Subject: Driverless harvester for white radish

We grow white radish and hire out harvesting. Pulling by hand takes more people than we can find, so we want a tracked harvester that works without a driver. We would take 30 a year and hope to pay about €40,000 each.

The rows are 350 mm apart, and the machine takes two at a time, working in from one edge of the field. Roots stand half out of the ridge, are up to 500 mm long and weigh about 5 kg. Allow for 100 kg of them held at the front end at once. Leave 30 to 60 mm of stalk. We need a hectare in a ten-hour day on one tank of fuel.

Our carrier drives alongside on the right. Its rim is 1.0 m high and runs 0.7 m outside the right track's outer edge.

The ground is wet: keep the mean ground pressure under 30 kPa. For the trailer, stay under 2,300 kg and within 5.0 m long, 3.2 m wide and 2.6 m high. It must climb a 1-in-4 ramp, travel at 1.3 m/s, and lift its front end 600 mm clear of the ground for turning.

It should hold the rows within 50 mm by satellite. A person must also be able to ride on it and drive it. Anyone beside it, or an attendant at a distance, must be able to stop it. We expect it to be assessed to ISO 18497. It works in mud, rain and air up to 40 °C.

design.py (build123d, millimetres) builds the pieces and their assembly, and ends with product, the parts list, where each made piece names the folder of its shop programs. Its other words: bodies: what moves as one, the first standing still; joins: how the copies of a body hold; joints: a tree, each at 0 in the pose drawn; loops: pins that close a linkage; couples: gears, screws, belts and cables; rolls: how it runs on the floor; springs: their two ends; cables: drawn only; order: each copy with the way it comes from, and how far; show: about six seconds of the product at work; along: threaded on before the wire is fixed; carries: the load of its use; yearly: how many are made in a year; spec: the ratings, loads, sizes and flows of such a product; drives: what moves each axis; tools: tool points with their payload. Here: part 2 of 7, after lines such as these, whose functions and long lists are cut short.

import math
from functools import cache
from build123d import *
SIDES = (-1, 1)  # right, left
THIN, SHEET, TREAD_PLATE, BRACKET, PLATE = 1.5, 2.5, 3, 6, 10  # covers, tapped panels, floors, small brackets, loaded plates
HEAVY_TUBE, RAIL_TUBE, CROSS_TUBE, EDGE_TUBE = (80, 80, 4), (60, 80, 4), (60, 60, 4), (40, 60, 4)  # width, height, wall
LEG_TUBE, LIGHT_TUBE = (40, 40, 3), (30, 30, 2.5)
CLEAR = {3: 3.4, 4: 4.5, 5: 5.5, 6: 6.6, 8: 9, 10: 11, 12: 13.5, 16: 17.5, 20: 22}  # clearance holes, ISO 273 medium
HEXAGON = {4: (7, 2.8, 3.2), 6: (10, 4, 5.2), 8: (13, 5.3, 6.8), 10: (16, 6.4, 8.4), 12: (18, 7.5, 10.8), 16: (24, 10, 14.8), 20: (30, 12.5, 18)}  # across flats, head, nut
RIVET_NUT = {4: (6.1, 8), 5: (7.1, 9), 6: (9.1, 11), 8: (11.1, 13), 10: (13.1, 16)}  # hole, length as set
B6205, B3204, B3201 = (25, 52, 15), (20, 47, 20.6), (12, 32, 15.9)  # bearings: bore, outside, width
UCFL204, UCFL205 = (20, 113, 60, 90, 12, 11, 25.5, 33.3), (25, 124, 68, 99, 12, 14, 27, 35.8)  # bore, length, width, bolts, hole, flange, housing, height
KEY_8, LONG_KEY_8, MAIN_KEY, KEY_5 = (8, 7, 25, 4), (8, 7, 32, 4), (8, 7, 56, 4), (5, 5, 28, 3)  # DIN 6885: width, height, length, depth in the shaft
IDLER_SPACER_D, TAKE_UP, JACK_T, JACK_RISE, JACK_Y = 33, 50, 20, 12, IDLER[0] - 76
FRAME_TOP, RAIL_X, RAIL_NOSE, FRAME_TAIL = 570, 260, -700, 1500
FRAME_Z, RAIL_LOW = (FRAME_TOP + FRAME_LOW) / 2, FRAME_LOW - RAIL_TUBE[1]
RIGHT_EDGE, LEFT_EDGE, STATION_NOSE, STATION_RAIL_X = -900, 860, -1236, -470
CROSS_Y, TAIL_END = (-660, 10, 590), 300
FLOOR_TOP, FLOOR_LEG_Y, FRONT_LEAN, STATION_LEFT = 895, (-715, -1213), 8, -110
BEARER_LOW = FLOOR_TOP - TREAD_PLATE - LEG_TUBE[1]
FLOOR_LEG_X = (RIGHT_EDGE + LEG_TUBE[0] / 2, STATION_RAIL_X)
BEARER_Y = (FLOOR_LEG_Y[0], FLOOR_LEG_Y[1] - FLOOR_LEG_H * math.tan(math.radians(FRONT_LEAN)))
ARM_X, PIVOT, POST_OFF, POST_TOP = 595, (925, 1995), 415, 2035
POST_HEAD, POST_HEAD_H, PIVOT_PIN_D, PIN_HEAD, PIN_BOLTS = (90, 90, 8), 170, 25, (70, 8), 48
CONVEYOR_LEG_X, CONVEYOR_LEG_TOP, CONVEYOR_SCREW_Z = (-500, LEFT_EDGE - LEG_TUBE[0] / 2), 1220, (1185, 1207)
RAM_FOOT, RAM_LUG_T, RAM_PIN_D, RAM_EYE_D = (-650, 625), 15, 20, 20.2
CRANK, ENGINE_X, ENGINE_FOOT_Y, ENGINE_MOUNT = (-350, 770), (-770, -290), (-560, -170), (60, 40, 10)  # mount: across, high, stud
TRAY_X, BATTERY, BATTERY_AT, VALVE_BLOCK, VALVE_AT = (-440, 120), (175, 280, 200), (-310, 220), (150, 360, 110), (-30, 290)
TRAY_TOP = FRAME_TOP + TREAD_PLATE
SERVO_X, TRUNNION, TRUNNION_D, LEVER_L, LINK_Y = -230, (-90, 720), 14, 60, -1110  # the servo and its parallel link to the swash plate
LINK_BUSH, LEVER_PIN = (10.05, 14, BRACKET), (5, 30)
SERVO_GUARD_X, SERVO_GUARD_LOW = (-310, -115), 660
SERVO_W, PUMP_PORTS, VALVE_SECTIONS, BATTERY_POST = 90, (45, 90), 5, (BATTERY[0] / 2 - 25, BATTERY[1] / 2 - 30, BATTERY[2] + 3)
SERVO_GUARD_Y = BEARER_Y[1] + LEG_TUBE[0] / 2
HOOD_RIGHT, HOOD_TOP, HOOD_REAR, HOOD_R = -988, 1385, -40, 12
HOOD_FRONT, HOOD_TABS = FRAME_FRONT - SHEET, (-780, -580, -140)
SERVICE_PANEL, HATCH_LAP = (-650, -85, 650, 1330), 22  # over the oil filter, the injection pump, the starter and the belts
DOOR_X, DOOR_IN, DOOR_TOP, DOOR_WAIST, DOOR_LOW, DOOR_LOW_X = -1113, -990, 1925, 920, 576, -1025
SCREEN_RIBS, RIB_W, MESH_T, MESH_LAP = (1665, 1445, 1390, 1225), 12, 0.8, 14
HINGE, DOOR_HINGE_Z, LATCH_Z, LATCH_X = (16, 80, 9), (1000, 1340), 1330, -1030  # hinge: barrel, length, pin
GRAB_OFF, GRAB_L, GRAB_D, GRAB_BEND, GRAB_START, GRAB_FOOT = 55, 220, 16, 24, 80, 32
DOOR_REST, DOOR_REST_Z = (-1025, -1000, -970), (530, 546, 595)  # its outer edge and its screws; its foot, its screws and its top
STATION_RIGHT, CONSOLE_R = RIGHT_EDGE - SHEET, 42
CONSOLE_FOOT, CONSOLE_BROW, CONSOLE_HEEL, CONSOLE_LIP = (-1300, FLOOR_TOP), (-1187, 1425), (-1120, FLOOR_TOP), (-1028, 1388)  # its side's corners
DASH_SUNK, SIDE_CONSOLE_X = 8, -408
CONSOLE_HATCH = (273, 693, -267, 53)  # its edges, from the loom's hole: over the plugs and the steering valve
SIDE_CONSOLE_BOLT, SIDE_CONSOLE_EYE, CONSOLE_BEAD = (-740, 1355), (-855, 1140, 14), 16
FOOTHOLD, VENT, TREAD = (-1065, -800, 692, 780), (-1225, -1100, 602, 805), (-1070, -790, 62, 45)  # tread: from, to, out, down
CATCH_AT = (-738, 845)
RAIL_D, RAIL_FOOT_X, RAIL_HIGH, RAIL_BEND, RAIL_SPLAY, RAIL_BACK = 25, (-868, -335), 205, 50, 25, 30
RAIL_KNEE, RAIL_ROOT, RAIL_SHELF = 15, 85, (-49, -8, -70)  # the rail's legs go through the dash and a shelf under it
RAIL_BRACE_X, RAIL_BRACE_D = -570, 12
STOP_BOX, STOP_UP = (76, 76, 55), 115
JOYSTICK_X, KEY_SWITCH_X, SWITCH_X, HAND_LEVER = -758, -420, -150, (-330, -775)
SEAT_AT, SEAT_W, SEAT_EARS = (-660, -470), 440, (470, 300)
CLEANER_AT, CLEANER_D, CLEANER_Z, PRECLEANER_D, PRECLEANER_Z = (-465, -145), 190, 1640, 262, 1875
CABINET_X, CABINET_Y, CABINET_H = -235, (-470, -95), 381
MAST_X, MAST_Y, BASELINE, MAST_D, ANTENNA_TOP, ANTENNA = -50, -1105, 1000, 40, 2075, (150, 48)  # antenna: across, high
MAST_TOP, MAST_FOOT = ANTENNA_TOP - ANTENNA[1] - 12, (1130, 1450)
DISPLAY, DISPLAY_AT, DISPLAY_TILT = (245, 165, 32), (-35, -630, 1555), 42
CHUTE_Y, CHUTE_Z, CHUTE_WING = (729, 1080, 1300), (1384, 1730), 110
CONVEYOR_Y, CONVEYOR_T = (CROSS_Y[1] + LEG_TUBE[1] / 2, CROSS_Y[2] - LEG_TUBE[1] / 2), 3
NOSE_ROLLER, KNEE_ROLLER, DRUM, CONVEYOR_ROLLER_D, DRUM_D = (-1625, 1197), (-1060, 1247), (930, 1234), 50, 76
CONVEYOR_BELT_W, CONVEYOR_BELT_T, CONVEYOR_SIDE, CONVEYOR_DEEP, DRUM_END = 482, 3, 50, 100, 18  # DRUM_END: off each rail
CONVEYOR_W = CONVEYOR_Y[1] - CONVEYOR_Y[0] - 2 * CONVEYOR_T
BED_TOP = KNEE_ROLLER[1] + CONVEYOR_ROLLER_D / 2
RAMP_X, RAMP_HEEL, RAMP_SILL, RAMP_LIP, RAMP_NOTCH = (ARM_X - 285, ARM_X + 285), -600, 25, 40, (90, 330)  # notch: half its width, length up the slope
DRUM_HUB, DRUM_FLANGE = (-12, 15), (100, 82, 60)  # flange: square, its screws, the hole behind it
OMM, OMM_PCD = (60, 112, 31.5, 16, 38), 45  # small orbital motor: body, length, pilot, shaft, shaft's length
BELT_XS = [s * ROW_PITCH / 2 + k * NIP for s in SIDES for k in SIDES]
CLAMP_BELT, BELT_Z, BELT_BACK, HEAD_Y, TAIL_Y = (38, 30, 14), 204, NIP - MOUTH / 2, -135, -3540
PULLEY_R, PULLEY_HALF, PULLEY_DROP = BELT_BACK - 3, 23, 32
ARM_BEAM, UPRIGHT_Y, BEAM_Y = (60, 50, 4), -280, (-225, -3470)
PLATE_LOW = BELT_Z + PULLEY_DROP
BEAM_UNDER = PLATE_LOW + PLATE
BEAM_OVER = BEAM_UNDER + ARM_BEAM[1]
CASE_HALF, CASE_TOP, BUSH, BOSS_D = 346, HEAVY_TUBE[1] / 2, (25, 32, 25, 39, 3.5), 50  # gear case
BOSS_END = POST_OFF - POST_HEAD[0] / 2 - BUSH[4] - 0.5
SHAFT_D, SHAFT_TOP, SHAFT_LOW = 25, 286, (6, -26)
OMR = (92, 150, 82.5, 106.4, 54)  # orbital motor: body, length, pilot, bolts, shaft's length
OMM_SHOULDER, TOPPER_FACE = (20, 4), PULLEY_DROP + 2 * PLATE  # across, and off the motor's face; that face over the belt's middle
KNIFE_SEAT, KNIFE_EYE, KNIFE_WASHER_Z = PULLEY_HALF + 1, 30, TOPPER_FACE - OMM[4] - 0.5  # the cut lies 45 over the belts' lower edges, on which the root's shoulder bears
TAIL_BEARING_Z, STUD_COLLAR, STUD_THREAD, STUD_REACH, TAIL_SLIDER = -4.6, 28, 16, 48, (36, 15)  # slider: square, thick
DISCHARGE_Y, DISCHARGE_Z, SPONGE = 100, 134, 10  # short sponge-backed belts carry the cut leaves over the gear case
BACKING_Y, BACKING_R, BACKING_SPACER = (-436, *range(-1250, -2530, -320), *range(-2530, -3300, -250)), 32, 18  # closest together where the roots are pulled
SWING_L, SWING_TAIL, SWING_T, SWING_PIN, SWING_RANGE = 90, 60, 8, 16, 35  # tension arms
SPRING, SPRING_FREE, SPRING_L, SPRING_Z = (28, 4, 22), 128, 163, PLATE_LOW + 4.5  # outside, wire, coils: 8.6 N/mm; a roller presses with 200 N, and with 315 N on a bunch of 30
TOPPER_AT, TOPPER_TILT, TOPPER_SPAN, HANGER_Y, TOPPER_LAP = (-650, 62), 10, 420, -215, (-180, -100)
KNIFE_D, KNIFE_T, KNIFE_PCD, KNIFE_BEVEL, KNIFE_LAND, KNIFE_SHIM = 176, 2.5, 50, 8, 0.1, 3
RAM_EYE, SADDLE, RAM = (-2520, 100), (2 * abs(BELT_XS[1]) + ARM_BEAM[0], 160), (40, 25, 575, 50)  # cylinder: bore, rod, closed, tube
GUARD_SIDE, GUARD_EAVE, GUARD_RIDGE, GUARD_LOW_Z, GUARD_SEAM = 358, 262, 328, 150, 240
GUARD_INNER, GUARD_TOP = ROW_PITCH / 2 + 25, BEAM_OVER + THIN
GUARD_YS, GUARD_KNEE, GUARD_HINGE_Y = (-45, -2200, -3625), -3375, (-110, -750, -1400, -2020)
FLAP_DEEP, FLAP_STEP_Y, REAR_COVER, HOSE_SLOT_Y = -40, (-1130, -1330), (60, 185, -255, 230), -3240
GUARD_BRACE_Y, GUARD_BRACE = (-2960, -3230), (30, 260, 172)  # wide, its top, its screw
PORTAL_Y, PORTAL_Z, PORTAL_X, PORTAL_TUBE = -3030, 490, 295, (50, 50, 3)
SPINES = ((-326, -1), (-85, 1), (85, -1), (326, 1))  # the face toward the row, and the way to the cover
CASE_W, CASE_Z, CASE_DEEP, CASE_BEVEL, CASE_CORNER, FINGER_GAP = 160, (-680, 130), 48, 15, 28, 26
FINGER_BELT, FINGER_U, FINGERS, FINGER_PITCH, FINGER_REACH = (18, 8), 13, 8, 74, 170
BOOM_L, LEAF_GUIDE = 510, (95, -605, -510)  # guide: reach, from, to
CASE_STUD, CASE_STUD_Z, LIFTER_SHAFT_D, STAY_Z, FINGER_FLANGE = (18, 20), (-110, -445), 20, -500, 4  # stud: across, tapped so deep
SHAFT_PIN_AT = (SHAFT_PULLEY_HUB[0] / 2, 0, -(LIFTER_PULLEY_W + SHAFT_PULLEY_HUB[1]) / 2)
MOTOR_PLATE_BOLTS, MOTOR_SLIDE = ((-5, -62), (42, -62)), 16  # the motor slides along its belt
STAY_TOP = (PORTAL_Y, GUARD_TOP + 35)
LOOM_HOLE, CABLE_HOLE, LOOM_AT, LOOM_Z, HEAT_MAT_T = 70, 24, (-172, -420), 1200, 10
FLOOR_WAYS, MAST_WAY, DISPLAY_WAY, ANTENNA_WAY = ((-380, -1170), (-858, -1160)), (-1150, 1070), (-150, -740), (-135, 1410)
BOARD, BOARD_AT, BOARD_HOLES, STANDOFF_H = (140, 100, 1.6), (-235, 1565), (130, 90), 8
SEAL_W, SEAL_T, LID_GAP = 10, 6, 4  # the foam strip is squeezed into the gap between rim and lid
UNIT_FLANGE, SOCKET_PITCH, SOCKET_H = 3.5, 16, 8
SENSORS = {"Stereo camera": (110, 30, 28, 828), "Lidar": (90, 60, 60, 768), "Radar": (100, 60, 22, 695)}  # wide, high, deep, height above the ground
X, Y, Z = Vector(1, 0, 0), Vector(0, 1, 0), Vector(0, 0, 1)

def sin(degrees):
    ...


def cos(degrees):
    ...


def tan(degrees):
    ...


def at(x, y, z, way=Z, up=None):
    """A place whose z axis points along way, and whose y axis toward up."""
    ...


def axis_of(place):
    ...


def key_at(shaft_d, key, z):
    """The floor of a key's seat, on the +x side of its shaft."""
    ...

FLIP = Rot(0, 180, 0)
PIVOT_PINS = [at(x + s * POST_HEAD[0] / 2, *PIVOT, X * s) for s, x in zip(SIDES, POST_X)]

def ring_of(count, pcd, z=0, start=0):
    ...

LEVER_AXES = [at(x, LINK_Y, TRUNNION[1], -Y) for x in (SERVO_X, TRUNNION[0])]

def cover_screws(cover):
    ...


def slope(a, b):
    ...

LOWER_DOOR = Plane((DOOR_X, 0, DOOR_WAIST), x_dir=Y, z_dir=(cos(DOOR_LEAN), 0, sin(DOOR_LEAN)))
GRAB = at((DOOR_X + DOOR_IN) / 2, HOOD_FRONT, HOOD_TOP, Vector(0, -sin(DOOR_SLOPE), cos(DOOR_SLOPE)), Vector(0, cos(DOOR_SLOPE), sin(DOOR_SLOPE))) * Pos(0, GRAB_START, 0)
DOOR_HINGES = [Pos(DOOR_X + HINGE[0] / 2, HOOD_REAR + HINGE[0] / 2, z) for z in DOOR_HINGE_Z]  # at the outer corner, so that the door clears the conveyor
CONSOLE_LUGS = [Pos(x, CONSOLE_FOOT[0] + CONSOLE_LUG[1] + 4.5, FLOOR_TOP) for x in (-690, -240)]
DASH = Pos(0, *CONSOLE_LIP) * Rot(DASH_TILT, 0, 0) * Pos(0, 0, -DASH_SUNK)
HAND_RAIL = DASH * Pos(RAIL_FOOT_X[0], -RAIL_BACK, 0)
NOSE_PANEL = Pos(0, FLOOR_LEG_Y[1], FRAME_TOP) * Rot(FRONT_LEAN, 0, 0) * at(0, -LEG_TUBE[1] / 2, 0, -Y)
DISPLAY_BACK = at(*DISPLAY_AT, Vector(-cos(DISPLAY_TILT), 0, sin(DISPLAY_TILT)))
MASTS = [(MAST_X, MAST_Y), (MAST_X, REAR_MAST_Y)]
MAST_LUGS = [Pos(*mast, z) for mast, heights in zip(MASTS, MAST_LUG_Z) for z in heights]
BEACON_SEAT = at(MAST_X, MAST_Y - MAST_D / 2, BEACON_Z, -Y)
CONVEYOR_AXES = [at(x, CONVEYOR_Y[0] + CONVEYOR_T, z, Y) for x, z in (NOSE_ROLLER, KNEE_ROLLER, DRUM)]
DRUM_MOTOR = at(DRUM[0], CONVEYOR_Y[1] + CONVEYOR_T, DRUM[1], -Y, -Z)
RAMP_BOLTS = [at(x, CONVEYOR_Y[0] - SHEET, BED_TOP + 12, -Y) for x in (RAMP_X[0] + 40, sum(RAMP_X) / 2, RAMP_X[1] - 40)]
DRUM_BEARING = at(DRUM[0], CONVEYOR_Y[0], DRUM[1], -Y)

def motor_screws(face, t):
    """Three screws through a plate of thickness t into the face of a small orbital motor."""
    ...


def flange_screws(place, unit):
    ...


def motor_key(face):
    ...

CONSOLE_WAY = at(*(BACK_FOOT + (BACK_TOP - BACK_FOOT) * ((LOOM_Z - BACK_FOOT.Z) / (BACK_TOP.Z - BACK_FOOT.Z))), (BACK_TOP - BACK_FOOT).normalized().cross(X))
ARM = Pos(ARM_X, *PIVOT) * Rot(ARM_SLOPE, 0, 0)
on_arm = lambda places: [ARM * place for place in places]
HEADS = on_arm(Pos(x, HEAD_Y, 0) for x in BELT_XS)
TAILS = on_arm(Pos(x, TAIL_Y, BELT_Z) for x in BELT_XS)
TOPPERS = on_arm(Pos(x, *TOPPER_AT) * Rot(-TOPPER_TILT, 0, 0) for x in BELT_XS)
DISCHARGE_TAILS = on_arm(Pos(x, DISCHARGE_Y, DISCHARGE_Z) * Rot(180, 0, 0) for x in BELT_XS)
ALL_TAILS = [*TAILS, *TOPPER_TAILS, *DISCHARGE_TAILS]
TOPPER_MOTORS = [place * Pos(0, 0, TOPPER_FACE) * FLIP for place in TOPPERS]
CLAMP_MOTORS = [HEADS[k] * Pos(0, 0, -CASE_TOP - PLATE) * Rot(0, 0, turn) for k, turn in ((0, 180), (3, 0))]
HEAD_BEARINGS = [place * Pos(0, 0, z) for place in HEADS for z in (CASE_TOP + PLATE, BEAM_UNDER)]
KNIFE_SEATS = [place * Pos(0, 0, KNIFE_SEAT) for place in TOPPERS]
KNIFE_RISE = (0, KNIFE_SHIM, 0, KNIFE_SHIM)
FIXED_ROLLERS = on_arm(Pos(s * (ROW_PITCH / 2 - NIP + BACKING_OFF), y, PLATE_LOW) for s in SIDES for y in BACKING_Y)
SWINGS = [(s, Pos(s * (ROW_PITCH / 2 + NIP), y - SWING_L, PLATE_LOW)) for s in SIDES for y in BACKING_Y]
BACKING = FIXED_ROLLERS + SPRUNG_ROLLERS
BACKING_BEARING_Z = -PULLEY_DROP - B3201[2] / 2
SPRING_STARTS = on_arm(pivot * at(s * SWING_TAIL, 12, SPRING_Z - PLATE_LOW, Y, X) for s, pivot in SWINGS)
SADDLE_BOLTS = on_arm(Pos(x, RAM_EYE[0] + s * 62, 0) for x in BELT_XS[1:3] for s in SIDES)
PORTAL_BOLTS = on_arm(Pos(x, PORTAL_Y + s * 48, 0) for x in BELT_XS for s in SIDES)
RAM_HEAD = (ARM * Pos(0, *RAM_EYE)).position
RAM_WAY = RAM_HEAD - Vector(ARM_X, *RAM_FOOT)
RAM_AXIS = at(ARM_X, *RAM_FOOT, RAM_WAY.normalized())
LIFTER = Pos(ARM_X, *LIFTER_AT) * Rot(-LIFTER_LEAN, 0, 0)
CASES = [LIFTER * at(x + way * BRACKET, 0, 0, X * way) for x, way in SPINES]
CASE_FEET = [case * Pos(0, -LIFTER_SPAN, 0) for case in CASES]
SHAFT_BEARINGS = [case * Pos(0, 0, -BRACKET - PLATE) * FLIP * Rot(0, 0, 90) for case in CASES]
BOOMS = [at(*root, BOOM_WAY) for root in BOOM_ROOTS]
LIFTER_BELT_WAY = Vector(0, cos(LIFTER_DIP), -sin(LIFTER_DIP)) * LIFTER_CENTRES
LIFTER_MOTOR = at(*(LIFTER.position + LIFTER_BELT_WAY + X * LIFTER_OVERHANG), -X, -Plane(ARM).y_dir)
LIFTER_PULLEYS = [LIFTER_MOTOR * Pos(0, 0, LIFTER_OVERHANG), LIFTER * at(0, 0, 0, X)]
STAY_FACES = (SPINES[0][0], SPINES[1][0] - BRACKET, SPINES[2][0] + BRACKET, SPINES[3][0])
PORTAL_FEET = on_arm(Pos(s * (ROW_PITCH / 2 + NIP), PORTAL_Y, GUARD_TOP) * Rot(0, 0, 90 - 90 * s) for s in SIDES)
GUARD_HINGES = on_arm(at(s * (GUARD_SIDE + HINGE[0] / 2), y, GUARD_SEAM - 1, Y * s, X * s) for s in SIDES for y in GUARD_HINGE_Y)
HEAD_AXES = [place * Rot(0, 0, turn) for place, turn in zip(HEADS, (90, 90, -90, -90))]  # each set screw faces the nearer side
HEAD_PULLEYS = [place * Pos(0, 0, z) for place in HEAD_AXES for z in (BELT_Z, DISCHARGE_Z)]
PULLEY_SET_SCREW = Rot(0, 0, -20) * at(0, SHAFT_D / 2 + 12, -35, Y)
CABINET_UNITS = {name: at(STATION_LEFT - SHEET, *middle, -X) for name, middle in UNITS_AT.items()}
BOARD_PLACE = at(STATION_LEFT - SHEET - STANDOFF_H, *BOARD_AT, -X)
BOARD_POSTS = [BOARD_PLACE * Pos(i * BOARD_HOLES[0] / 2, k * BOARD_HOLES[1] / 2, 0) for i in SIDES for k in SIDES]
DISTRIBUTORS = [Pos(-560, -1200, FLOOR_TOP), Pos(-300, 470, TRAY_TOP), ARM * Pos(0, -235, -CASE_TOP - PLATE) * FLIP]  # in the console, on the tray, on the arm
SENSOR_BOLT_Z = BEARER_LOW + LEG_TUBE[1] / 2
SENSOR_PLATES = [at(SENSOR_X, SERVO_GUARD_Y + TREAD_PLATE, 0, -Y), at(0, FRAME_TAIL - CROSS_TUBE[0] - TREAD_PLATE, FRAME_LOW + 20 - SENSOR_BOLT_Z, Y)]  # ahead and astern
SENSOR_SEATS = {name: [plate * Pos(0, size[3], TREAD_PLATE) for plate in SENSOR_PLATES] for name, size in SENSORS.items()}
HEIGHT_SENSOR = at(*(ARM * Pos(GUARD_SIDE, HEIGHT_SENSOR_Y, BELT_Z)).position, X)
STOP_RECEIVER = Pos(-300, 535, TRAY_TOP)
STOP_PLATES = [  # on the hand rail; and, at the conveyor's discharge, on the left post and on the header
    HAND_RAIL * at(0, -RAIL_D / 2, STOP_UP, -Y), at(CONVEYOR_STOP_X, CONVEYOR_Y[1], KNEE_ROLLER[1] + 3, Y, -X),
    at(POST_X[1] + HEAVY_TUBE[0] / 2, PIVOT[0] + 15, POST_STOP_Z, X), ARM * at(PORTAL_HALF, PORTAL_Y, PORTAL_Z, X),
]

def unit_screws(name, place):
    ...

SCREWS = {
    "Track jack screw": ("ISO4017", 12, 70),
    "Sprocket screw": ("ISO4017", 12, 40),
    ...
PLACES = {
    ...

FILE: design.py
    "Tray screw": [Pos(x, y, TRAY_TOP) for x in (TRAY_X[0] + 30, TRAY_X[1] - 30) for y in (CROSS_Y[1] + 10, CROSS_Y[2] - 10)],
    "Battery": [Pos(*BATTERY_AT, TRAY_TOP)],
    "Battery fuse": [Pos(BATTERY_AT[0] + BATTERY_POST[0], BATTERY_AT[1] - BATTERY_POST[1], TRAY_TOP + BATTERY_POST[2] - 3)],
    "Battery frame": [Pos(*BATTERY_AT, TRAY_TOP)],
    "Battery strap": [Pos(*BATTERY_AT, TRAY_TOP)],
    "Battery strap screw": [Pos(BATTERY_AT[0] + s * (BATTERY[0] / 2 + 20), BATTERY_AT[1], TRAY_TOP + BRACKET + SHEET) for s in SIDES],
    "Valve block": [Pos(*VALVE_AT, TRAY_TOP)],
    "Valve block screw": [Pos(VALVE_AT[0] + i * 55, VALVE_AT[1] + k * (VALVE_BLOCK[1] / 2 + 12), TRAY_TOP + 10) for i in SIDES for k in SIDES],
    "Servo guard": [Pos(0, SERVO_GUARD_Y, 0)],
    "Servo guard screw": [at(x, SERVO_GUARD_Y + TREAD_PLATE, BEARER_LOW + LEG_TUBE[1] / 2, Y) for x in (SERVO_GUARD_X[0] + 30, SERVO_GUARD_X[1] - 30)],
    "Lever servo case": [at(SERVO_X, SERVO_GUARD_Y + TREAD_PLATE, TRUNNION[1], Y)],
    "Lever servo shaft": [LEVER_AXES[0]],
    "Servo screw": [at(SERVO_X + i * 32, SERVO_GUARD_Y, TRUNNION[1] + k * 32, -Y) for i in SIDES for k in SIDES],
    "Speed lever": LEVER_AXES,
    "Lever pin": [p * at(-LEVER_PIN[1] / 2, 0, PLATE / 2, X) for p in LEVER_AXES],
    "Speed link": [LEVER_AXES[0] * Pos(0, LEVER_L, PLATE + 0.2)],
    "Link bush": [p * Pos(0, LEVER_L, PLATE + 0.2) for p in LEVER_AXES],
    "Link pin": [p * Pos(0, LEVER_L, PLATE) for p in LEVER_AXES],
    "Hood front": [Pos()],
    "Hood back": [Pos()],
    "Hood rib": [at(SEAT_AT[0] - 10 + s * 150, HOOD_REAR - THIN, HOOD_TOP - SHEET - LIGHT_TUBE[1] / 2, -Y) for s in SIDES],  # under the seat's rails
    "Service panel": [at(STATION_LEFT, 0, 0, X)],
    "Service panel screw": [at(STATION_LEFT, 0, 0, X) * p for p in cover_screws(SERVICE_PANEL)],
    "Heat mat": [Pos(0, 0, HOOD_TOP - SHEET)],  # under the cabinet
    "Hood screw": [*[at(x, HOOD_FRONT, FRAME_Z, -Y) for x in HOOD_TABS], *[Pos(x, CROSS_Y[1] - 14, FRAME_TOP + THIN) for x in (-450, -180)]],
    "Door skin": [Pos()],
    "Door rear rim": [Pos()],
    "Door front rim": [Pos()],
    "Door sill": [Pos()],
    "Door inner frame": [at(DOOR_IN - THIN, 0, 0, X)],
    "Screen ribs": [at(DOOR_X, 0, 0, X)],
    "Upper mesh": [at(DOOR_X + THIN, 0, 0, X)],
    "Lower mesh": [LOWER_DOOR.location * Pos(0, 0, THIN)],
    "Inner mesh": [at(DOOR_IN - THIN - MESH_T, 0, 0, X)],
    "Grab handle": [GRAB],
    "Grab handle foot": [GRAB * Pos(0, y, 0) for y in (0, GRAB_L)],
    "Door hinge pin half": [place * Rot(0, 0, 180) for place in DOOR_HINGES],
    "Door hinge socket half": DOOR_HINGES,
    "Door latch": [at(LATCH_X, HOOD_FRONT, LATCH_Z, -Y)],
    "Latch keeper": [at(LATCH_X, HOOD_FRONT, LATCH_Z, -Y)],
    "Door guide": [at(0, HOOD_FRONT - 1, 0, -Y)],
    "Door guide screw": [at(x, HOOD_FRONT - 1 - TREAD_PLATE, DOOR_REST_Z[1], -Y) for x in DOOR_REST[1:]],
    "Latch screw": [at(LATCH_X + x, HOOD_FRONT - 2, LATCH_Z + z, -Y) for x in (-50, 90) for z in (-13, 13)],
    "Floor": [Pos(0, 0, FLOOR_TOP - TREAD_PLATE)],
    "Floor screw": [Pos(x, y, FLOOR_TOP) for x in (-830, -450) for y in (BEARER_Y[0] + 5, BEARER_Y[1] + 5)],
    "Step panel": [at(STATION_RIGHT, 0, 0, X)],
    "Foot tread": [Pos(STATION_RIGHT, TREAD[0], FOOTHOLD[2] - 4)],
    "Step panel screw": [*[at(STATION_RIGHT, FLOOR_LEG_Y[0], z, -X) for z in (610, 760)], *[at(STATION_RIGHT, FLOOR_LEG_Y[1] - (z - FRAME_TOP) * tan(FRONT_LEAN), z, -X) for z in (587, 830)]],
    "Vent mesh": [at(STATION_RIGHT - MESH_T, 0, 0, X)],
    "Vent screw": [at(STATION_RIGHT - MESH_T, y, z, -X) for y, z in ((-1165, VENT[3] - 9), (VENT[1] - 9, 700), (-1160, VENT[2] + 9))],
    "Door catch": [at(STATION_RIGHT, *CATCH_AT, -X)],
    "Door catch screw": [at(STATION_RIGHT - 20, CATCH_AT[0] - 20, CATCH_AT[1] + s * 18, -X) for s in SIDES],
    "Nose panel": [NOSE_PANEL],
    "Nose panel screw": [NOSE_PANEL * Pos(x, v, THIN) for x in FLOOR_LEG_X for v in (50, 230)],
    "Console shell": [Pos()],
    "Console bead": [Pos()],
    "Console back": [Pos()],
    "Console hatch": [CONSOLE_WAY],
    "Hatch screw": [CONSOLE_WAY * p for p in cover_screws(CONSOLE_HATCH)],
    "Console screw": [Pos(x, CONSOLE_HEEL[0] + 25, FLOOR_TOP + SHEET) for x in (-860, -660, -460)],
    "Console lug": CONSOLE_LUGS,
    "Console lug screw": [lug * Pos(0, 0, -TREAD_PLATE) * FLIP for lug in CONSOLE_LUGS],
    "Side console": [Pos()],
    "Side console wall": [at(STATION_LEFT - THIN, 0, 0, X)],
    "Side console cleat": [at(SIDE_CONSOLE_X + SHEET, 0, 0, X)],
    "Cleat screw": [at(SIDE_CONSOLE_X, *SIDE_CONSOLE_BOLT, -X)],
    "Side console screw": [Pos(SIDE_CONSOLE_X - 18, y, FLOOR_TOP + SHEET) for y in (-780, -930)],
    "Steering valve": [Pos(RIGHT_EDGE, 0, 0)],
    "Steering valve screw": [at(STATION_RIGHT, y, z, -X) for y, z in ((-1141, 1331), (-1157, 1267), (-1127, 1217), (-1125, 1142))],
    "Hand rail": [HAND_RAIL],
    "Rail shelf": [DASH * Pos(0, 0, RAIL_SHELF[2])],
    "Rail brace": [DASH * Pos(RAIL_BRACE_X, -RAIL_BACK, 0)],
    "Stop plate": STOP_PLATES,
    "Emergency stop box": [plate * Pos(18, 0, TREAD_PLATE) for plate in STOP_PLATES],
    "Emergency stop button": [plate * Pos(18, 0, TREAD_PLATE + STOP_BOX[2]) for plate in STOP_PLATES],
    "Stop box screw": [plate * Pos(40, s * 25, 0) * FLIP for plate in STOP_PLATES for s in SIDES],
    "Joystick": [DASH * Pos(JOYSTICK_X, -85, 0)],
    "Joystick screw": [DASH * Pos(JOYSTICK_X + s * 42, -85 + s * 42, 5) for s in SIDES],
    "Lifter switch": [DASH * Pos(SWITCH_X - 40, -50, 0)],
    "Key switch": [DASH * Pos(KEY_SWITCH_X, -85, 0)],
    "Switch screw": [DASH * Pos(x + s * 24, y, 5) for x, y in ((SWITCH_X - 40, -50), (KEY_SWITCH_X, -85)) for s in SIDES],
    "Hand lever": [Pos(*HAND_LEVER, HOOD_TOP)],
    "Hand lever screw": [Pos(HAND_LEVER[0], HAND_LEVER[1] + s * 62, HOOD_TOP + 5) for s in SIDES],
    "Seat": [Pos(*SEAT_AT, HOOD_TOP)],
    "Seat screw": [Pos(SEAT_AT[0] + i * SEAT_EARS[0] / 2, SEAT_AT[1] + k * SEAT_EARS[1] / 2, HOOD_TOP + 4) for i in SIDES for k in SIDES],
    "Air cleaner": [Pos(*CLEANER_AT, HOOD_TOP)],
    "Air cleaner screw": [Pos(CLEANER_AT[0] + x, CLEANER_AT[1], HOOD_TOP + 4) for x in (-175, 195)],
    "Precleaner bowl": [Pos(*CLEANER_AT, PRECLEANER_Z)],
    "Precleaner lid": [Pos(*CLEANER_AT, PRECLEANER_Z)],
    "Precleaner nut": [Pos(*CLEANER_AT, PRECLEANER_Z + 142)],
    "Precleaner screw": [at(CLEANER_AT[0] + 11, CLEANER_AT[1] + 63, PRECLEANER_Z - 18, X)],
    "Front mast": [Pos(*MASTS[0], MAST_FOOT[0])],
    "Rear mast": [Pos(*MASTS[1], MAST_FOOT[1])],
    "Mast lug": MAST_LUGS,
    "Mast screw": [lug * at(STATION_LEFT - MAST_X + BRACKET, y, -27, X) for lug in MAST_LUGS for y in (-54, -31)],
    "Mast plug": [Pos(*mast, MAST_TOP) for mast in MASTS],
    "Antenna": [Pos(*mast, ANTENNA_TOP - ANTENNA[1]) for mast in MASTS],
    "Beacon plate": [BEACON_SEAT],
    "Beacon base": [BEACON_SEAT * Pos(0, 0, TREAD_PLATE)],
    "Beacon lens": [BEACON_SEAT * Pos(0, 0, TREAD_PLATE)],
    "Beacon screw": [BEACON_SEAT * Pos(s * 50, 0, 0) * FLIP for s in SIDES],
    "Display bracket": [Pos()],
    "Display bracket screw": [Pos(-200, DISPLAY_AT[1] + s * 28, HOOD_TOP + TREAD_PLATE) for s in SIDES],
    "Touch screen": [DISPLAY_BACK],
    "Touch screen glass": [DISPLAY_BACK],
    "Display screw": [DISPLAY_BACK * Pos(i * 37.5, k * 37.5, -TREAD_PLATE) * FLIP for i in SIDES for k in SIDES],
    "Leaf chute": [Pos(ARM_X, 0, CHUTE_Z[0])],
    "Chute screw": [at(ARM_X + s * (POST_OFF - HEAVY_TUBE[0] / 2 - THIN), PIVOT[0], z, -X * s) for s in SIDES for z in (CHUTE_Z[0] + 50, CHUTE_Z[1] - 50)],
    "Conveyor front rail": [at(0, CONVEYOR_Y[0] + CONVEYOR_T, 0, -Y)],
    "Conveyor rear rail": [at(0, CONVEYOR_Y[1], 0, -Y)],
    "Conveyor bed": [Pos(KNEE_ROLLER[0] + 35, CONVEYOR_Y[0] + CONVEYOR_T, BED_TOP - 0.5)],
    "Conveyor nose bed": [Pos(NOSE_ROLLER[0], CONVEYOR_Y[0] + CONVEYOR_T, NOSE_ROLLER[1]) * Rot(0, -slope(NOSE_ROLLER, KNEE_ROLLER), 0) * Pos(35, 0, CONVEYOR_ROLLER_D / 2 - 0.5)],
    "Conveyor screw": [at(x, y + s * LEG_TUBE[2], z, Y * s) for x in CONVEYOR_LEG_X for s, y in zip(SIDES, CONVEYOR_Y) for z in CONVEYOR_SCREW_Z],
    "Conveyor roller spindle": CONVEYOR_AXES[:2],
    "Conveyor roller": CONVEYOR_AXES[:2],
    "Conveyor roller screw": [p for axis in CONVEYOR_AXES[:2] for p in (axis * Pos(0, 0, -CONVEYOR_T) * FLIP, axis * Pos(0, 0, CONVEYOR_W + CONVEYOR_T))],
    "Drum tube": [CONVEYOR_AXES[2] * Pos(0, 0, DRUM_END)],
    "Drum stub": [CONVEYOR_AXES[2] * Pos(0, 0, DRUM_END) * FLIP],
    "Drum hub": [DRUM_MOTOR * Pos(0, 0, 2 * CONVEYOR_T + DRUM_END)],
    "Drum bearing housing": [DRUM_BEARING],
    "Drum bearing insert": [DRUM_BEARING],
    "Drum bearing screw": flange_screws(DRUM_BEARING, UCFL204),
    "Drum bearing nut": [place * Pos(0, 0, -UCFL204[5] - CONVEYOR_T) * FLIP for place in flange_screws(DRUM_BEARING, UCFL204)],
    "Conveyor motor": [DRUM_MOTOR],
    "Conveyor motor shaft": [DRUM_MOTOR],
    "Drum motor flange": [DRUM_MOTOR],
    "Conveyor motor screw": motor_screws(DRUM_MOTOR, CONVEYOR_T),
    "Drum flange screw": [DRUM_MOTOR * Pos(i * DRUM_FLANGE[1] / 2, k * DRUM_FLANGE[1] / 2, 0) * FLIP for i in SIDES for k in SIDES],
    "Drum key": [motor_key(DRUM_MOTOR)],
    "Conveyor belt": [at(0, sum(CONVEYOR_Y) / 2, 0, -Y)],
    "Catch pad": [at(0, CONVEYOR_Y[1] - CONVEYOR_T, 0, -Y)],
    "Root ramp": [Pos(RAMP_X[0], 0, 0)],
    "Root ramp screw": RAMP_BOLTS,
    "Ramp foot screw": [Pos(x, CROSS_Y[0], FRAME_TOP + SHEET) for x in (RAMP_X[0] + 100, RAMP_X[1] - 100)],
    "Gear case tube": on_arm(at(0, y, 0, X) for y in (0, UPRIGHT_Y)),
    "Gear case end": on_arm(at(x, 0, 0, X) for x in (-CASE_HALF - PLATE, CASE_HALF)),
    "Pivot boss": on_arm(at(s * BOSS_END, 0, 0, X * s) for s in SIDES),
    "Pivot bush": on_arm(at(s * BOSS_END, 0, 0, X * s) for s in SIDES),
    "Pivot pin": PIVOT_PINS,
    "Pivot pin screw": [pin * Pos(s * PIN_BOLTS / 2, 0, PIN_HEAD[1]) for pin in PIVOT_PINS for s in SIDES],
    "Drive plate": [ARM * Pos(0, 0, CASE_TOP)],
    "Upright": on_arm(Pos(x, UPRIGHT_Y, CASE_TOP + PLATE) for x in BELT_XS),
    "Head plate": [place * Pos(0, 0, PLATE_LOW) for place in HEADS],
    "Discharge post": on_arm(Pos(x, 0, CASE_TOP + PLATE) for x in BELT_XS),
    "Discharge plate": [place * Pos(0, 0, PULLEY_DROP) for place in DISCHARGE_TAILS],
    "Outer arm beam": on_arm(at(x, BEAM_Y[0], BEAM_UNDER + ARM_BEAM[1] / 2, -Y) for x in BELT_XS[::3]),
    "Inner arm beam": on_arm(at(x, BEAM_Y[0], BEAM_UNDER + ARM_BEAM[1] / 2, -Y) for x in BELT_XS[1:3]),
    "Beam boss": [place * Pos(0, 0, BEAM_OVER) for place in SADDLE_BOLTS + PORTAL_BOLTS],
    "Tail plate": [place * Pos(0, 0, PULLEY_DROP) for place in TAILS],
    "Tail jack lug": on_arm(at(x, BEAM_Y[1], BEAM_UNDER, -Y) for x in BELT_XS),
    "Topper hanger": on_arm(Pos(x, TOPPER_AT[0] + HANGER_Y, BEAM_UNDER) for x in BELT_XS),
    "Topper plate": [place * Pos(0, 0, PULLEY_DROP) for place in TOPPERS],
    "Topper motor pad": [place * Pos(0, 0, TOPPER_FACE - PLATE) for place in TOPPERS],
    "Roller lug": [place * Rot(0, 0, 180 * (k < len(BACKING_Y))) for k, place in enumerate(FIXED_ROLLERS)],
    "Swing pin": on_arm(pivot for _, pivot in SWINGS),
    "Spring lug": on_arm(pivot * Pos(0, 12 + SPRING_L, PLATE / 2) * Rot(0, 90 - 90 * s, 0) * Pos(0, 0, -PLATE / 2) for s, pivot in SWINGS),
    "Guard brace": on_arm(Pos(0, y, 0) * Rot(0, 0, 90 - 90 * s) for s in SIDES for y in GUARD_BRACE_Y),
    "Tension arm": on_arm(pivot * Pos(0, 0, SWING_T / 2) * Rot(0, 90 - 90 * s, 0) * Pos(0, 0, -SWING_T / 2) for s, pivot in SWINGS),
    "Swing washer": on_arm(pivot * Pos(0, 0, -0.2) * FLIP for _, pivot in SWINGS),
    "Swing nut": on_arm(pivot * Pos(0, 0, -2.7) * FLIP for _, pivot in SWINGS),
    "Tension spring": SPRING_STARTS,
    "Backing roller": [place * Pos(0, 0, -PULLEY_DROP) for place in BACKING],
    "Backing bearing inner ring": [place * Pos(0, 0, BACKING_BEARING_Z) for place in BACKING],
    "Backing bearing outer ring": [place * Pos(0, 0, BACKING_BEARING_Z) for place in BACKING],
    "Backing spacer": [place * FLIP for place in BACKING],
    "Backing screw": [place * Pos(0, 0, BACKING_BEARING_Z) * FLIP for place in BACKING],
    "Short head shaft": HEAD_AXES[::3],
    "Long head shaft": HEAD_AXES[1:3],
    "Head bearing housing": HEAD_BEARINGS,
    "Head bearing insert": HEAD_BEARINGS,
    "Head bearing screw": [p for place in HEAD_BEARINGS for p in flange_screws(place, UCFL205)],
    "Drive pulley": HEAD_PULLEYS,
    "Drive pulley key": [place * key_at(SHAFT_D, KEY_8, -5) for place in HEAD_PULLEYS],
    "Drive pulley set screw": [place * PULLEY_SET_SCREW for place in HEAD_PULLEYS],
    "Gear": HEAD_AXES,
    "Gear key": [place * key_at(SHAFT_D, KEY_8, 23) for place in HEAD_AXES],
    "Gear set screw": [place * at(0, SHAFT_D / 2 + 12, -8, Y) for place in HEAD_AXES],
    "Motor plate": [ARM * Pos(0, 0, -CASE_TOP - PLATE)],
    "Motor plate screw": on_arm(Pos(x, y, -CASE_TOP - PLATE) * FLIP for x in (-310, 0, 310) for y in (0, UPRIGHT_Y)),
    "Clamp motor": CLAMP_MOTORS,
    "Clamp motor shaft": [place * Pos(0, 0, -CASE_TOP - PLATE) for place in HEAD_AXES[::3]],
    "Clamp motor key": [place * key_at(SHAFT_D, LONG_KEY_8, -14) for place in HEAD_AXES[::3]],
    "Clamp motor screw": [place * Pos(0, s * OMR[3] / 2, -15) * FLIP for place in CLAMP_MOTORS for s in SIDES],
    "Tail stud": ALL_TAILS,
    "Tail pulley": ALL_TAILS,
    "Tail bearing inner ring": [place * Pos(0, 0, TAIL_BEARING_Z) for place in ALL_TAILS],
    "Tail bearing outer ring": [place * Pos(0, 0, TAIL_BEARING_Z) for place in ALL_TAILS],
    "Tail bearing nut": [place * Pos(0, 0, TAIL_BEARING_Z) * FLIP for place in ALL_TAILS],
    "Tail slider": [place * Pos(0, 0, PULLEY_DROP + PLATE) for place in TAILS],
    "Tail jack screw": on_arm(at(x, TAIL_Y + TAIL_SLIDER[0] / 2 + HEXAGON[12][1], BEAM_UNDER + JACK_RISE, -Y) for x in BELT_XS),  # its head pushes the slider
    "Tail jack nut": on_arm(at(x, BEAM_Y[1] - JACK_T, BEAM_UNDER + JACK_RISE, -Y) for x in BELT_XS),
    "Tail stud nut": [place * Pos(0, 0, PULLEY_DROP + PLATE + TAIL_SLIDER[1] * (k < len(TAILS))) for k, place in enumerate(ALL_TAILS)],
    "Clamp belt": [place * Pos(0, 0, BELT_Z) * Rot(0, 180 * (k % 2), 0) for k, place in enumerate(HEADS)],
    "Discharge belt": on_arm(Pos(x, DISCHARGE_Y, DISCHARGE_Z) for x in BELT_XS),
    "Topper motor": TOPPER_MOTORS,
    "Topper motor shaft": TOPPER_MOTORS,
    "Topper motor screw": [p for place in TOPPER_MOTORS for p in motor_screws(place, PLATE)],
    "Knife pulley key": [motor_key(place) for place in TOPPER_MOTORS],
    "Knife pulley": [place * Rot(0, 0, 180) for place in TOPPERS],
    "Knife pulley screw": [place * Pos(0, 0, KNIFE_WASHER_Z - 1.6) * FLIP for place in TOPPERS],
    "Knife pulley washer": [place * Pos(0, 0, KNIFE_WASHER_Z) * FLIP for place in TOPPERS],  # it draws the hub against the shaft's shoulder
    "Knife shim": KNIFE_SEATS[1::2],
    "Disc knife": [seat * (Pos(0, 0, rise) if rise else Pos(0, 0, KNIFE_T) * FLIP) for seat, rise in zip(KNIFE_SEATS, KNIFE_RISE)],
    "Knife screw": [seat * p for seat, rise in zip(KNIFE_SEATS, KNIFE_RISE) for p in ring_of(4, KNIFE_PCD, rise + KNIFE_T, 45)],
    "Topping belt": TOPPERS,
    "Saddle": [ARM * Pos(0, RAM_EYE[0], BEAM_OVER)],
    "Cylinder head lug": [ARM * at(-RAM_LUG_T / 2, *RAM_EYE, X)],
    "Saddle screw": [place * Pos(0, 0, BEAM_OVER + RAM_LUG_T) for place in SADDLE_BOLTS],
    "Lift cylinder barrel": [RAM_AXIS],
    "Lift cylinder rod": [RAM_AXIS * Pos(0, 0, RAM_WAY.length)],
    "Cylinder pin": [at(ARM_X - 22.8, *c, -X) for c in (RAM_FOOT, (RAM_HEAD.Y, RAM_HEAD.Z))],

    "Cylinder pin nut": [at(ARM_X + 23.2, *c, X) for c in (RAM_FOOT, (RAM_HEAD.Y, RAM_HEAD.Z))],
    "Right lower guard": [ARM],
    "Left lower guard": [ARM],
    "Upper guard": on_arm(Pos(0, sum(GUARD_YS[:2]) / 2, 0) * Rot(0, 0, 90 - 90 * s) for s in SIDES),
    "Side flap": on_arm(at(x, 0, 0, X) for x in (-GUARD_SIDE, GUARD_SIDE - THIN)),
    "Flap hinge pin half": GUARD_HINGES,
    "Flap hinge socket half": GUARD_HINGES,
    "Flap screw": on_arm(at(s * GUARD_SIDE, UPRIGHT_Y + 65, -15, X * s) for s in SIDES),
    "Upper middle cover": [ARM],
    "Lower middle cover": [ARM],
    "Guard screw": on_arm([*[Pos(x, y, GUARD_TOP) for x in BELT_XS for y in (-330, -1122.5, -1915, -2720, -3380)], *[Pos(x, -2280, GUARD_TOP) for x in BELT_XS[::3]]]),
    "Guard side screw": on_arm(at(s * GUARD_SIDE, y, GUARD_BRACE[2], X * s) for s in SIDES for y in GUARD_BRACE_Y),
    "Rear cover": [ARM],
    "Rear cover screw": on_arm(at(s * (CASE_HALF + PLATE + THIN), REAR_COVER[0] + 18, z, X * s) for s in SIDES for z in (-25, 25)),
    "Portal foot": PORTAL_FEET,
    "Portal middle foot": [ARM * Pos(0, PORTAL_Y, GUARD_TOP)],  # the lifted inner beams carry the outer ones through this
    "Portal post": on_arm(Pos(x, PORTAL_Y, GUARD_TOP + BRACKET) for x in (-PORTAL_X, PORTAL_X, 0)),
    "Portal beam": [ARM * at(0, PORTAL_Y, PORTAL_Z, X)],
    "Portal screw": [place * Pos(0, 0, GUARD_TOP + BRACKET) for place in PORTAL_BOLTS],
    "Lifter boom": BOOMS,
    "Lifter stay": on_arm(at(x - BRACKET * (way > 0), 0, 0, X) for x, way in SPINES),
    "Stay lug": on_arm(at(x, *STAY_TOP, -X * way) for x, way in SPINES[1:3]),
    "Lifter motor bracket": [LIFTER_MOTOR],
    "Lifter motor plate": [LIFTER_MOTOR],
    "Motor slide screw": [LIFTER_MOTOR * Pos(*bolt, -BRACKET) * FLIP for bolt in MOTOR_PLATE_BOLTS],
    "Motor slide nut": [LIFTER_MOTOR * Pos(*bolt, BRACKET) for bolt in MOTOR_PLATE_BOLTS],
    "Lifter spine": CASES,
    "Lifter cap": CASES,
    "Leaf guide": [LIFTER * at(x + (way - 1) * BRACKET / 2, CASE_W / 2, 0, X) for x, way in SPINES[::3]],
    "Bearing pad": SHAFT_BEARINGS,
    "Case stud": [case * Pos(0, z, 0) for case in CASES for z in CASE_STUD_Z],
    "Tine rail": [case * Pos(0, 0, FINGER_U - BRACKET / 2) for case in CASES],
    "Boom screw": [boom * at(way * (LIGHT_TUBE[0] / 2 + BRACKET), 0, z, X * way) for boom, (_, way) in zip(BOOMS, SPINES) for z in (BOOM_L - 72, BOOM_L - 28)],
    "Stay screw": [*[case * Pos(0, STAY_Z, -2 * BRACKET) * FLIP for case in CASES], *on_arm(at(x, *STAY_TOP, X * math.copysign(1, x)) for x in STAY_FACES)],
    "Lifter shaft": [LIFTER_PULLEYS[1]],
    "Lifter shaft pin": [LIFTER_PULLEYS[1] * at(*SHAFT_PIN_AT, -X)],
    "Lifter bearing housing": SHAFT_BEARINGS,
    "Lifter bearing insert": SHAFT_BEARINGS,
    "Lifter bearing screw": [p for place in SHAFT_BEARINGS for p in flange_screws(place, UCFL204)],
    "Finger drive pulley": CASES,
    "Finger pulley set screw": [case * at(LIFTER_SHAFT_D / 2 + 10, 0, 33, X) for case in CASES],
    "Finger idler": CASE_FEET,
    "Finger bearing inner ring": [place * Pos(0, 0, 3) for place in CASE_FEET],
    "Finger bearing outer ring": [place * Pos(0, 0, 3) for place in CASE_FEET],
    "Finger idler spacer": CASE_FEET,
    "Finger idler screw": [place * Pos(0, 0, 3 + B3201[2]) for place in CASE_FEET],
    "Finger idler nut": [place * Pos(0, 0, -BRACKET) * FLIP for place in CASE_FEET],
    "Finger belt": [case * Pos(0, 0, FINGER_U) for case in CASES],
    "Outer lifter cover": CASES[::3],
    "Inner lifter cover": CASES[1:3],
    "Lifter cover screw": [case * Pos(0, z, CASE_DEEP) for case in CASES for z in CASE_STUD_Z],
    "Lifter motor": [LIFTER_MOTOR],
    "Lifter motor shaft": [LIFTER_MOTOR],
    "Lifter motor screw": motor_screws(LIFTER_MOTOR, BRACKET),
    "Lifter motor key": [motor_key(LIFTER_MOTOR)],
    "Lifter motor pulley": [LIFTER_PULLEYS[0]],
    "Lifter shaft pulley": [LIFTER_PULLEYS[1]],
    "Lifter pulley set screw": [place * at(0, d / 2 + 10, 0, Y) for place, d in zip(LIFTER_PULLEYS, (OMM[3], LIFTER_SHAFT_D))],
    "Lifter belt": [at(*LIFTER_PULLEYS[0].position, X, LIFTER_BELT_WAY.normalized())],
    "Cabinet": [Pos(0, 0, HOOD_TOP)],
    "Cabinet end": [at(0, y, HOOD_TOP, -Y) for y in (CABINET_Y[0], CABINET_Y[1] + SHEET)],
    "Cabinet rim": [at(CABINET_X + THIN, 0, HOOD_TOP, X)],
    "Cabinet lid": [Pos(CABINET_X, 0, HOOD_TOP)],
    "Cabinet seal": [at(CABINET_X - LID_GAP + THIN, 0, HOOD_TOP, X)],
    "Loom grommet": [at(LOOM_AT[0], HOOD_FRONT, LOOM_Z, -Y), CONSOLE_WAY, *[Pos(*c, FLOOR_TOP) for c in FLOOR_WAYS]],
    "Cable grommet": [at(STATION_LEFT, *MAST_WAY, X), HAND_RAIL * Pos(35, -35, 0), Pos(*DISPLAY_WAY, HOOD_TOP)],
    "Cable entry plate": [Pos(*LOOM_AT, HOOD_TOP + SHEET)],
    "Antenna lead seal": [at(STATION_LEFT, *ANTENNA_WAY, X)],
    "Cabinet screw": [Pos(x, y, HOOD_TOP + SHEET) for x in (CABINET_X + 25, STATION_LEFT - 25) for y in (CABINET_Y[0] + 110, CABINET_Y[1] - 30)],
    "Cabinet lid screw": [at(CABINET_X + 14, y + s * (SHEET + THIN), HOOD_TOP + z, Y * s) for s, y in zip(SIDES, CABINET_Y) for z in (25, CABINET_H - 25)],
    "Navigation computer": [CABINET_UNITS["Navigation computer"]],
    "Satellite receiver": [CABINET_UNITS["Satellite receiver"]],
    "Fuse box": [CABINET_UNITS["Fuse box"]],
    "Safety relay": [CABINET_UNITS["Safety relay"]],
    "Unit screw": [screw for name, place in CABINET_UNITS.items() for screw in unit_screws(name, place)],
    "Board standoff": BOARD_POSTS,
    "Valve driver board": [BOARD_PLACE],
    "Board screw": [post * Pos(0, 0, BOARD[2]) for post in BOARD_POSTS],
    "Sensor distributor": DISTRIBUTORS,
    "Distributor screw": [screw for place in DISTRIBUTORS for screw in unit_screws("Sensor distributor", place)],
    "Radio stop receiver": [STOP_RECEIVER],
    "Stop receiver screw": unit_screws("Radio stop receiver", STOP_RECEIVER),
    "Height sensor": [HEIGHT_SENSOR],
    "Height sensor screw": unit_screws("Height sensor", HEIGHT_SENSOR),
    "Sensor plate": SENSOR_PLATES,
    "Sensor plate screw": [plate * Pos(s * 40, SENSOR_BOLT_Z, 0) * FLIP for plate in SENSOR_PLATES for s in SIDES],
    "Stereo camera": SENSOR_SEATS["Stereo camera"],
    "Lidar": SENSOR_SEATS["Lidar"],
    "Radar": SENSOR_SEATS["Radar"],
    "Sensor screw": [plate * Pos(s * 32, size[3], 0) * FLIP for plate in SENSOR_PLATES for size in SENSORS.values() for s in SIDES],
    "Rivet nut M4": [],  # the rivet nuts' places follow from their screws
    "Rivet nut M5": [],
    "Rivet nut M6": [],
    "Rivet nut M8": [],
    "Rivet nut M10": [],
}

# What holds in sheet or in a tube's wall holds in a rivet nut: how much it clamps, and the copies that share its nuts in turn
RIVETED = {
    "Engine mount": ([0], ["Engine bearer-1", "Engine bearer-2"]),
    "Deck screw": ([TREAD_PLATE], ["Deck sill-1", "Deck bearer-1", "Deck bearer-2"]),
    "Belt lid screw": ([THIN], ["Belt guard-1"]),
    "Radiator screw": ([4], ["Right edge rail-1"]),
    "Fuel tank screw": ([SHEET], ["Cross member-2", "Cross member-3"]),
    "Tank cover screw": ([THIN], ["Tank cover post-1", "Tank cover post-2"]),
    "Oil tank screw": ([SHEET], ["Cross member-2", "Cross member-3"]),
    "Cooler screw": ([4], ["Left edge rail-1"]),
    "Tray screw": ([TREAD_PLATE], ["Cross member-2", "Cross member-3"] * 2),
    "Valve block screw": ([10], ["Equipment tray-1"]),
    "Stop receiver screw": ([UNIT_FLANGE], ["Equipment tray-1"]),
    "Hood screw": ([SHEET] * 3 + [THIN] * 2, ["Cross member-1"] * 3 + ["Cross member-2"] * 2),
    "Service panel screw": ([THIN], ["Hood back-1"]),
    "Latch screw": ([2], ["Door front rim-1", "Hood front-1"]),
    "Door guide screw": ([TREAD_PLATE], ["Door rest arm-1"]),
    "Floor screw": ([TREAD_PLATE], ["Floor bearer-1", "Floor bearer-2"] * 2),
    "Servo guard screw": ([TREAD_PLATE], ["Floor bearer-2"]),
    "Sensor plate screw": ([TREAD_PLATE], ["Floor bearer-2", "Tail member-1"]),
    "Step panel screw": ([SHEET], ["Rear floor leg-1", "Front floor leg-1"]),
    "Nose panel screw": ([THIN], ["Front floor leg-1", "Front floor leg-2"]),
    "Vent screw": ([MESH_T], ["Step panel-1"]),
    "Door catch screw": ([20], ["Step panel-1"]),
    "Console screw": ([SHEET], ["Floor-1"]),
    "Hatch screw": ([THIN], ["Console back-1"]),
    "Side console screw": ([SHEET], ["Floor-1"]),
    "Joystick screw": ([5], ["Console back-1"]),
    "Switch screw": ([5], ["Console back-1"]),
    "Hand lever screw": ([5], ["Side console-1"]),
    "Seat screw": ([4], ["Hood front-1"]),
    "Air cleaner screw": ([4], ["Hood front-1"]),
    "Cabinet screw": ([SHEET], ["Hood front-1"]),
    "Display bracket screw": ([TREAD_PLATE], ["Hood front-1"]),
    "Cabinet lid screw": ([THIN], ["Cabinet end-1", "Cabinet end-2"]),
    "Mast screw": ([BRACKET], ["Console shell-1", "Cabinet-1"]),
    "Chute screw": ([THIN], ["Arm post-1", "Arm post-2"]),
    "Conveyor screw": ([LEG_TUBE[2]], ["Conveyor front rail-1", "Conveyor rear rail-1"] * 2),
    "Drum flange screw": ([CONVEYOR_T], ["Conveyor rear rail-1"]),
    "Root ramp screw": ([SHEET], ["Conveyor front rail-1"]),
    "Ramp foot screw": ([SHEET], ["Cross member-1"]),
    "Motor plate screw": ([PLATE], ["Gear case tube-1", "Gear case tube-2"] * 3),
    "Guard screw": ([THIN], ["Outer arm beam-1"] * 5 + ["Inner arm beam-1"] * 5 + ["Inner arm beam-2"] * 5 + ["Outer arm beam-2"] * 5 + ["Outer arm beam-1", "Outer arm beam-2"]),
    "Height sensor screw": ([UNIT_FLANGE], ["Left lower guard-1"]),
    "Guard side screw": ([THIN], [f"Guard brace-{k + 1}" for k in range(4)]),
    "Boom screw": ([BRACKET], [f"Lifter boom-{k + 1}" for k in range(4)]),
    "Stay screw": ([BRACKET], [*[f"Lifter spine-{k + 1}" for k in range(4)], "Portal post-1", "Stay lug-1", "Stay lug-2", "Portal post-2"]),
}
RIVET_JOINS = []
for held, (grips, hosts) in RIVETED.items():
    size = f"Rivet nut M{SCREWS[held][1] if held in SCREWS else ENGINE_MOUNT[2]}"
    for k, place in enumerate(PLACES[held]):
        PLACES[size].append(place * Pos(0, 0, -grips[k % len(grips)]))
        RIVET_JOINS.append([f"{size}-{len(PLACES[size])}", hosts[k * len(hosts) // len(PLACES[held])], "crimp"])

# A part that serves in further places stays one piece
ALSO = {
    "Jack lug": ["Tail jack lug"], "Roller seal sleeve": ["Idler seal sleeve"], "Roller seal case": ["Idler seal case"], "Transaxle screw": ["Torque stay screw"],
    "Fuel tank screw": ["Tank cover screw"], "Tray screw": ["Door guide screw"], "Hood screw": ["Service panel screw"], "Hatch screw": ["Belt lid screw"],
    "Side console screw": ["Cleat screw"], "Conveyor screw": ["Drum flange screw"], "Root ramp screw": ["Ramp foot screw"], "Guard screw": ["Guard side screw", "Belt guard screw"],
    "Portal screw": ["Motor slide screw"], "Swing nut": ["Motor slide nut"], "Finger idler nut": ["Step nut"], "Height sensor screw": ["Stop receiver screw"],
}
PIECE_OF = {use: name for name, uses in ALSO.items() for use in uses}


def uses_of(name):
    return [name, *ALSO.get(name, [])]


def all_places(name):
    return [place for use in uses_of(name) for place in PLACES[use]]


# Features
LOW = (Align.CENTER, Align.CENTER, Align.MIN)
HIGH = (Align.CENTER, Align.CENTER, Align.MAX)


def outline(*corners, on=Plane.XY):
    """A face through the corners (u, v); a third number is that corner's radius."""
    face = Face(Wire.make_polygon([c[:2] for c in corners]))
    for u, v, radius in (c for c in corners if len(c) > 2):
        face = face.fillet_2d(radius, [min(face.vertices(), key=lambda p: math.dist((p.X, p.Y), (u, v)))])
    return on * (face if face.normal_at().Z > 0 else -face)


def panel(u0, u1, v0, v1, radius=0, on=Plane.XY):
    return outline(*[(*c, radius) if radius else c for c in ((u0, v0), (u1, v0), (u1, v1), (u0, v1))], on=on)


def opening(cover, on):
    """The opening behind a cover with those edges."""
    return panel(*[edge - s * HATCH_LAP for edge, s in zip(cover, SIDES * 2)], 15, on)


def half_section(*corners):
    """A turned piece's half section through (radius, z); a third number is a chamfer, or a radius if it is negative."""
    points = []
    for before, corner, after in zip((corners[-1], *corners), corners, (*corners[1:], corners[0])):
        if len(corner) == 2:
            points.append(corner)
        elif corner[2] < 0:
            points.append((*corner[:2], -corner[2]))
        else:
            points += [tuple(c + (o - c) * corner[2] / math.dist(corner[:2], other[:2]) for c, o in zip(corner[:2], other)) for other in (before, after)]
    return outline(*points, on=Plane.XZ)


def box_tube(w, h, wall):
    with BuildSketch() as section:
        RectangleRounded(w, h, 2 * wall)
        RectangleRounded(w - 2 * wall, h - 2 * wall, wall, mode=Mode.SUBTRACT)
    return section.sketch


def round_tube(d, wall):
    with BuildSketch() as section:
        Circle(d / 2)
        Circle(d / 2 - wall, mode=Mode.SUBTRACT)
    return section.sketch


def mitre(z, angle, keep):
    """Saws the tube off at z; the cut rises by that angle toward +y."""
    split(bisect_by=Plane((0, 0, z), z_dir=(0, -sin(angle), cos(angle))), keep=keep)


def block(x0, x1, y0, y1, z0, z1, radius=0, mode=Mode.ADD):
    extrude(panel(x0, x1, y0, y1, radius, Plane.XY.offset(z0)), z1 - z0, Z, mode=mode)


def boss(place, d, length, mode=Mode.ADD):
    with Locations(place):
        Cylinder(d / 2, length, align=LOW, mode=mode)


def drill(d, depth, *places):
    with Locations(*places):
        Cylinder(d / 2, depth, align=HIGH, mode=Mode.SUBTRACT)


def slot(place, travel, d, depth):
    """A slot along the y axis of place."""
    extrude(place * Face(wrap([(0, s * travel / 2, d / 2) for s in SIDES])), depth, -axis_of(place), mode=Mode.SUBTRACT)


def seen_from(piece, name):
    """Where the copies of name stand, in the coordinates of piece."""
    return [home.inverse() * place for home in PLACES[piece] for place in PLACES[name]]


def screw_holes(piece, clear=(), tapped=()):
    """Holes in piece for the screws that pass through it, and for those that hold in it or in its rivet nuts."""
    for name in (*clear, *tapped):
        _, d, length = SCREWS[name]
        bounds = BuildPart._get_context().part.bounding_box()
        middle, reach = bounds.center(), bounds.size / 2 + Vector(1, 1, 1) * length
        near = {tuple(round(v, 2) for v in p.position): p for p in seen_from(piece, name) if all(abs(a) < b for a, b in zip(p.position - middle, reach))}
        if near:
            drill(CLEAR[d] if name in clear else RIVET_NUT[d][0] if name in RIVETED else d, length + 4, *near.values())


def at_x(x, *corners):
    return [(x, *c) for c in corners]


def at_y(y, *corners):
    return [(c[0], y, *c[1:]) for c in corners]


def at_z(z, *corners):
    return [(*c[:2], z, *c[2:]) for c in corners]


def lip(a, b, reach, inset=0):
    """A flange on the edge from a to b, which stands out by the vector reach."""
    a, b = Vector(a), Vector(b)
    a, b = a + (b - a).normalized() * inset, b - (b - a).normalized() * inset
    return [tuple(p) for p in (a, b, b + reach, a + reach)]


def walls_along(reach, *points):
    """The walls of a folded section through the points, as long as the vector reach."""
    return [lip(a, b, reach) for a, b in zip(points, points[1:])]


def folded(t, side, *walls, radii=None):
    """Sheet of thickness t. Each wall is given by its corners before the bends are rounded (a fourth number is a corner's radius),
    and shares an edge with an earlier wall. The metal lies toward side from the first wall. radii: {wall: inside radius}, else t."""
    rims = [[Vector(c[:3]) for c in wall] for wall in walls]
    turns = [sum((a.cross(b) for a, b in zip(rim, rim[1:] + rim[:1])), Vector()).normalized() for rim in rims]
    edges = [[(a, (b - a).normalized(), turn.cross(b - a).normalized()) for a, b in zip(rim, rim[1:] + rim[:1])] for rim, turn in zip(rims, turns)]
    normals, setbacks, bends = [turns[0] * math.copysign(1, turns[0].dot(side))], [[0] * len(rim) for rim in rims], []
    for child in range(1, len(walls)):
        parent, i, k = next((p, i, k) for p in range(child) if turns[p].cross(turns[child]).length > 1e-6 for i, (a, u, _) in enumerate(edges[p]) for k, (b, v, _) in enumerate(edges[child]) if u.cross(v).length < 1e-6 and u.cross(b - a).length < 1e-4)
        onward, inward = -edges[parent][i][2], edges[child][k][2]
        angle, hinge, radius = onward.get_angle(inward), onward.cross(inward).normalized(), (radii or {}).get(child, t)
        reach = radius + t if inward.dot(normals[parent]) > 0 else -radius
        normals.append(normals[parent].rotate(Axis((0, 0, 0), hinge), angle))
        setbacks[parent][i] = setbacks[child][k] = abs(reach) * tan(angle / 2)
        bends.append((parent, i, child, k, angle, hinge, reach))
    solids = []
    for n, (wall, sides, backs, normal) in enumerate(zip(walls, edges, setbacks, normals)):
        rims[n] = [a + inward * backs[i] + along * ((backs[i - 1] - backs[i] * inward.dot(sides[i - 1][2])) / along.dot(sides[i - 1][2])) for i, (a, along, inward) in enumerate(sides)]
        plane = Plane(rims[n][0], x_dir=sides[0][1], z_dir=normal)
        solids.append(Solid.extrude(outline(*[(*tuple(plane.to_local_coords(p))[:2], *c[3:]) for p, c in zip(rims[n], wall)], on=plane), normal * t))
    for parent, i, child, k, angle, hinge, reach in bends:
        start = rims[parent][i]
        spans = [sorted((rim[j] - start).dot(hinge) for j in (e, (e + 1) % len(rim))) for rim, e in ((rims[parent], i), (rims[child], k))]
        a, b = start + hinge * max(s[0] for s in spans), start + hinge * min(s[1] for s in spans)
        edge = Face(Wire.make_polygon(lip(a, b, normals[parent] * t)))
        solids.append(Solid.revolve(edge, angle, Axis(start + normals[parent] * reach, hinge)))
    return solids[0].fuse(*solids[1:]).clean()


def wrap(wheels, out=0):
    """The closed line round wheels (u, v, radius), listed counterclockwise, at the distance out from their rims."""
    headings = [math.degrees(math.atan2(b[1] - a[1], b[0] - a[0]) - math.acos((a[2] - b[2]) / math.dist(a[:2], b[:2]))) for a, b in zip(wheels, (*wheels[1:], wheels[0]))]
    on = lambda wheel, angle: (wheel[0] + (wheel[2] + out) * cos(angle), wheel[1] + (wheel[2] + out) * sin(angle))
    edges = []
    for k, wheel in enumerate(wheels):
        enters, sweep_angle = headings[k - 1], (headings[k] - headings[k - 1]) % 360
        edges.append(Edge.make_three_point_arc(on(wheel, enters), on(wheel, enters + sweep_angle / 2), on(wheel, headings[k])))
        edges.append(Edge.make_line(on(wheel, headings[k]), on(wheels[(k + 1) % len(wheels)], headings[k])))
    return Wire(edges)


def band(wheels, t):
    return Face(wrap(wheels, t), [wrap(wheels)])


def v_belt(span, back_r, section, cover=0):
    """A V-belt round two equal pulleys, at the origin and at y = -span; its back runs at back_r, under a cover of that thickness."""
    wide, narrow, deep = section
    corners = [(back_r, -wide / 2), (back_r, wide / 2), (back_r - deep, narrow / 2), (back_r - deep, -narrow / 2)]
    if cover:
        corners[1:1] = [(back_r + cover, s * wide / 2) for s in SIDES]
    with BuildPart() as belt:
        revolve(half_section(*corners), Axis.Z, 180)
        extrude(half_section(*corners), span, -Y)
        add(belt.part.rotate(Axis((0, -span / 2, 0), Z), 180))
    return belt.part


def v_groove(back_r, section, z=0, free=1):
    """The groove for that belt: its flanks bear, and so much is free under it."""
    wide, narrow, deep = section
    flank = lambda r: (wide - (wide - narrow) * (back_r - r) / deep) / 2
    outer, inner = back_r + 1, back_r - deep - free
    revolve(half_section((outer, z - flank(outer)), (outer, z + flank(outer)), (inner, z + flank(inner)), (inner, z - flank(inner))), Axis.Z, mode=Mode.SUBTRACT)
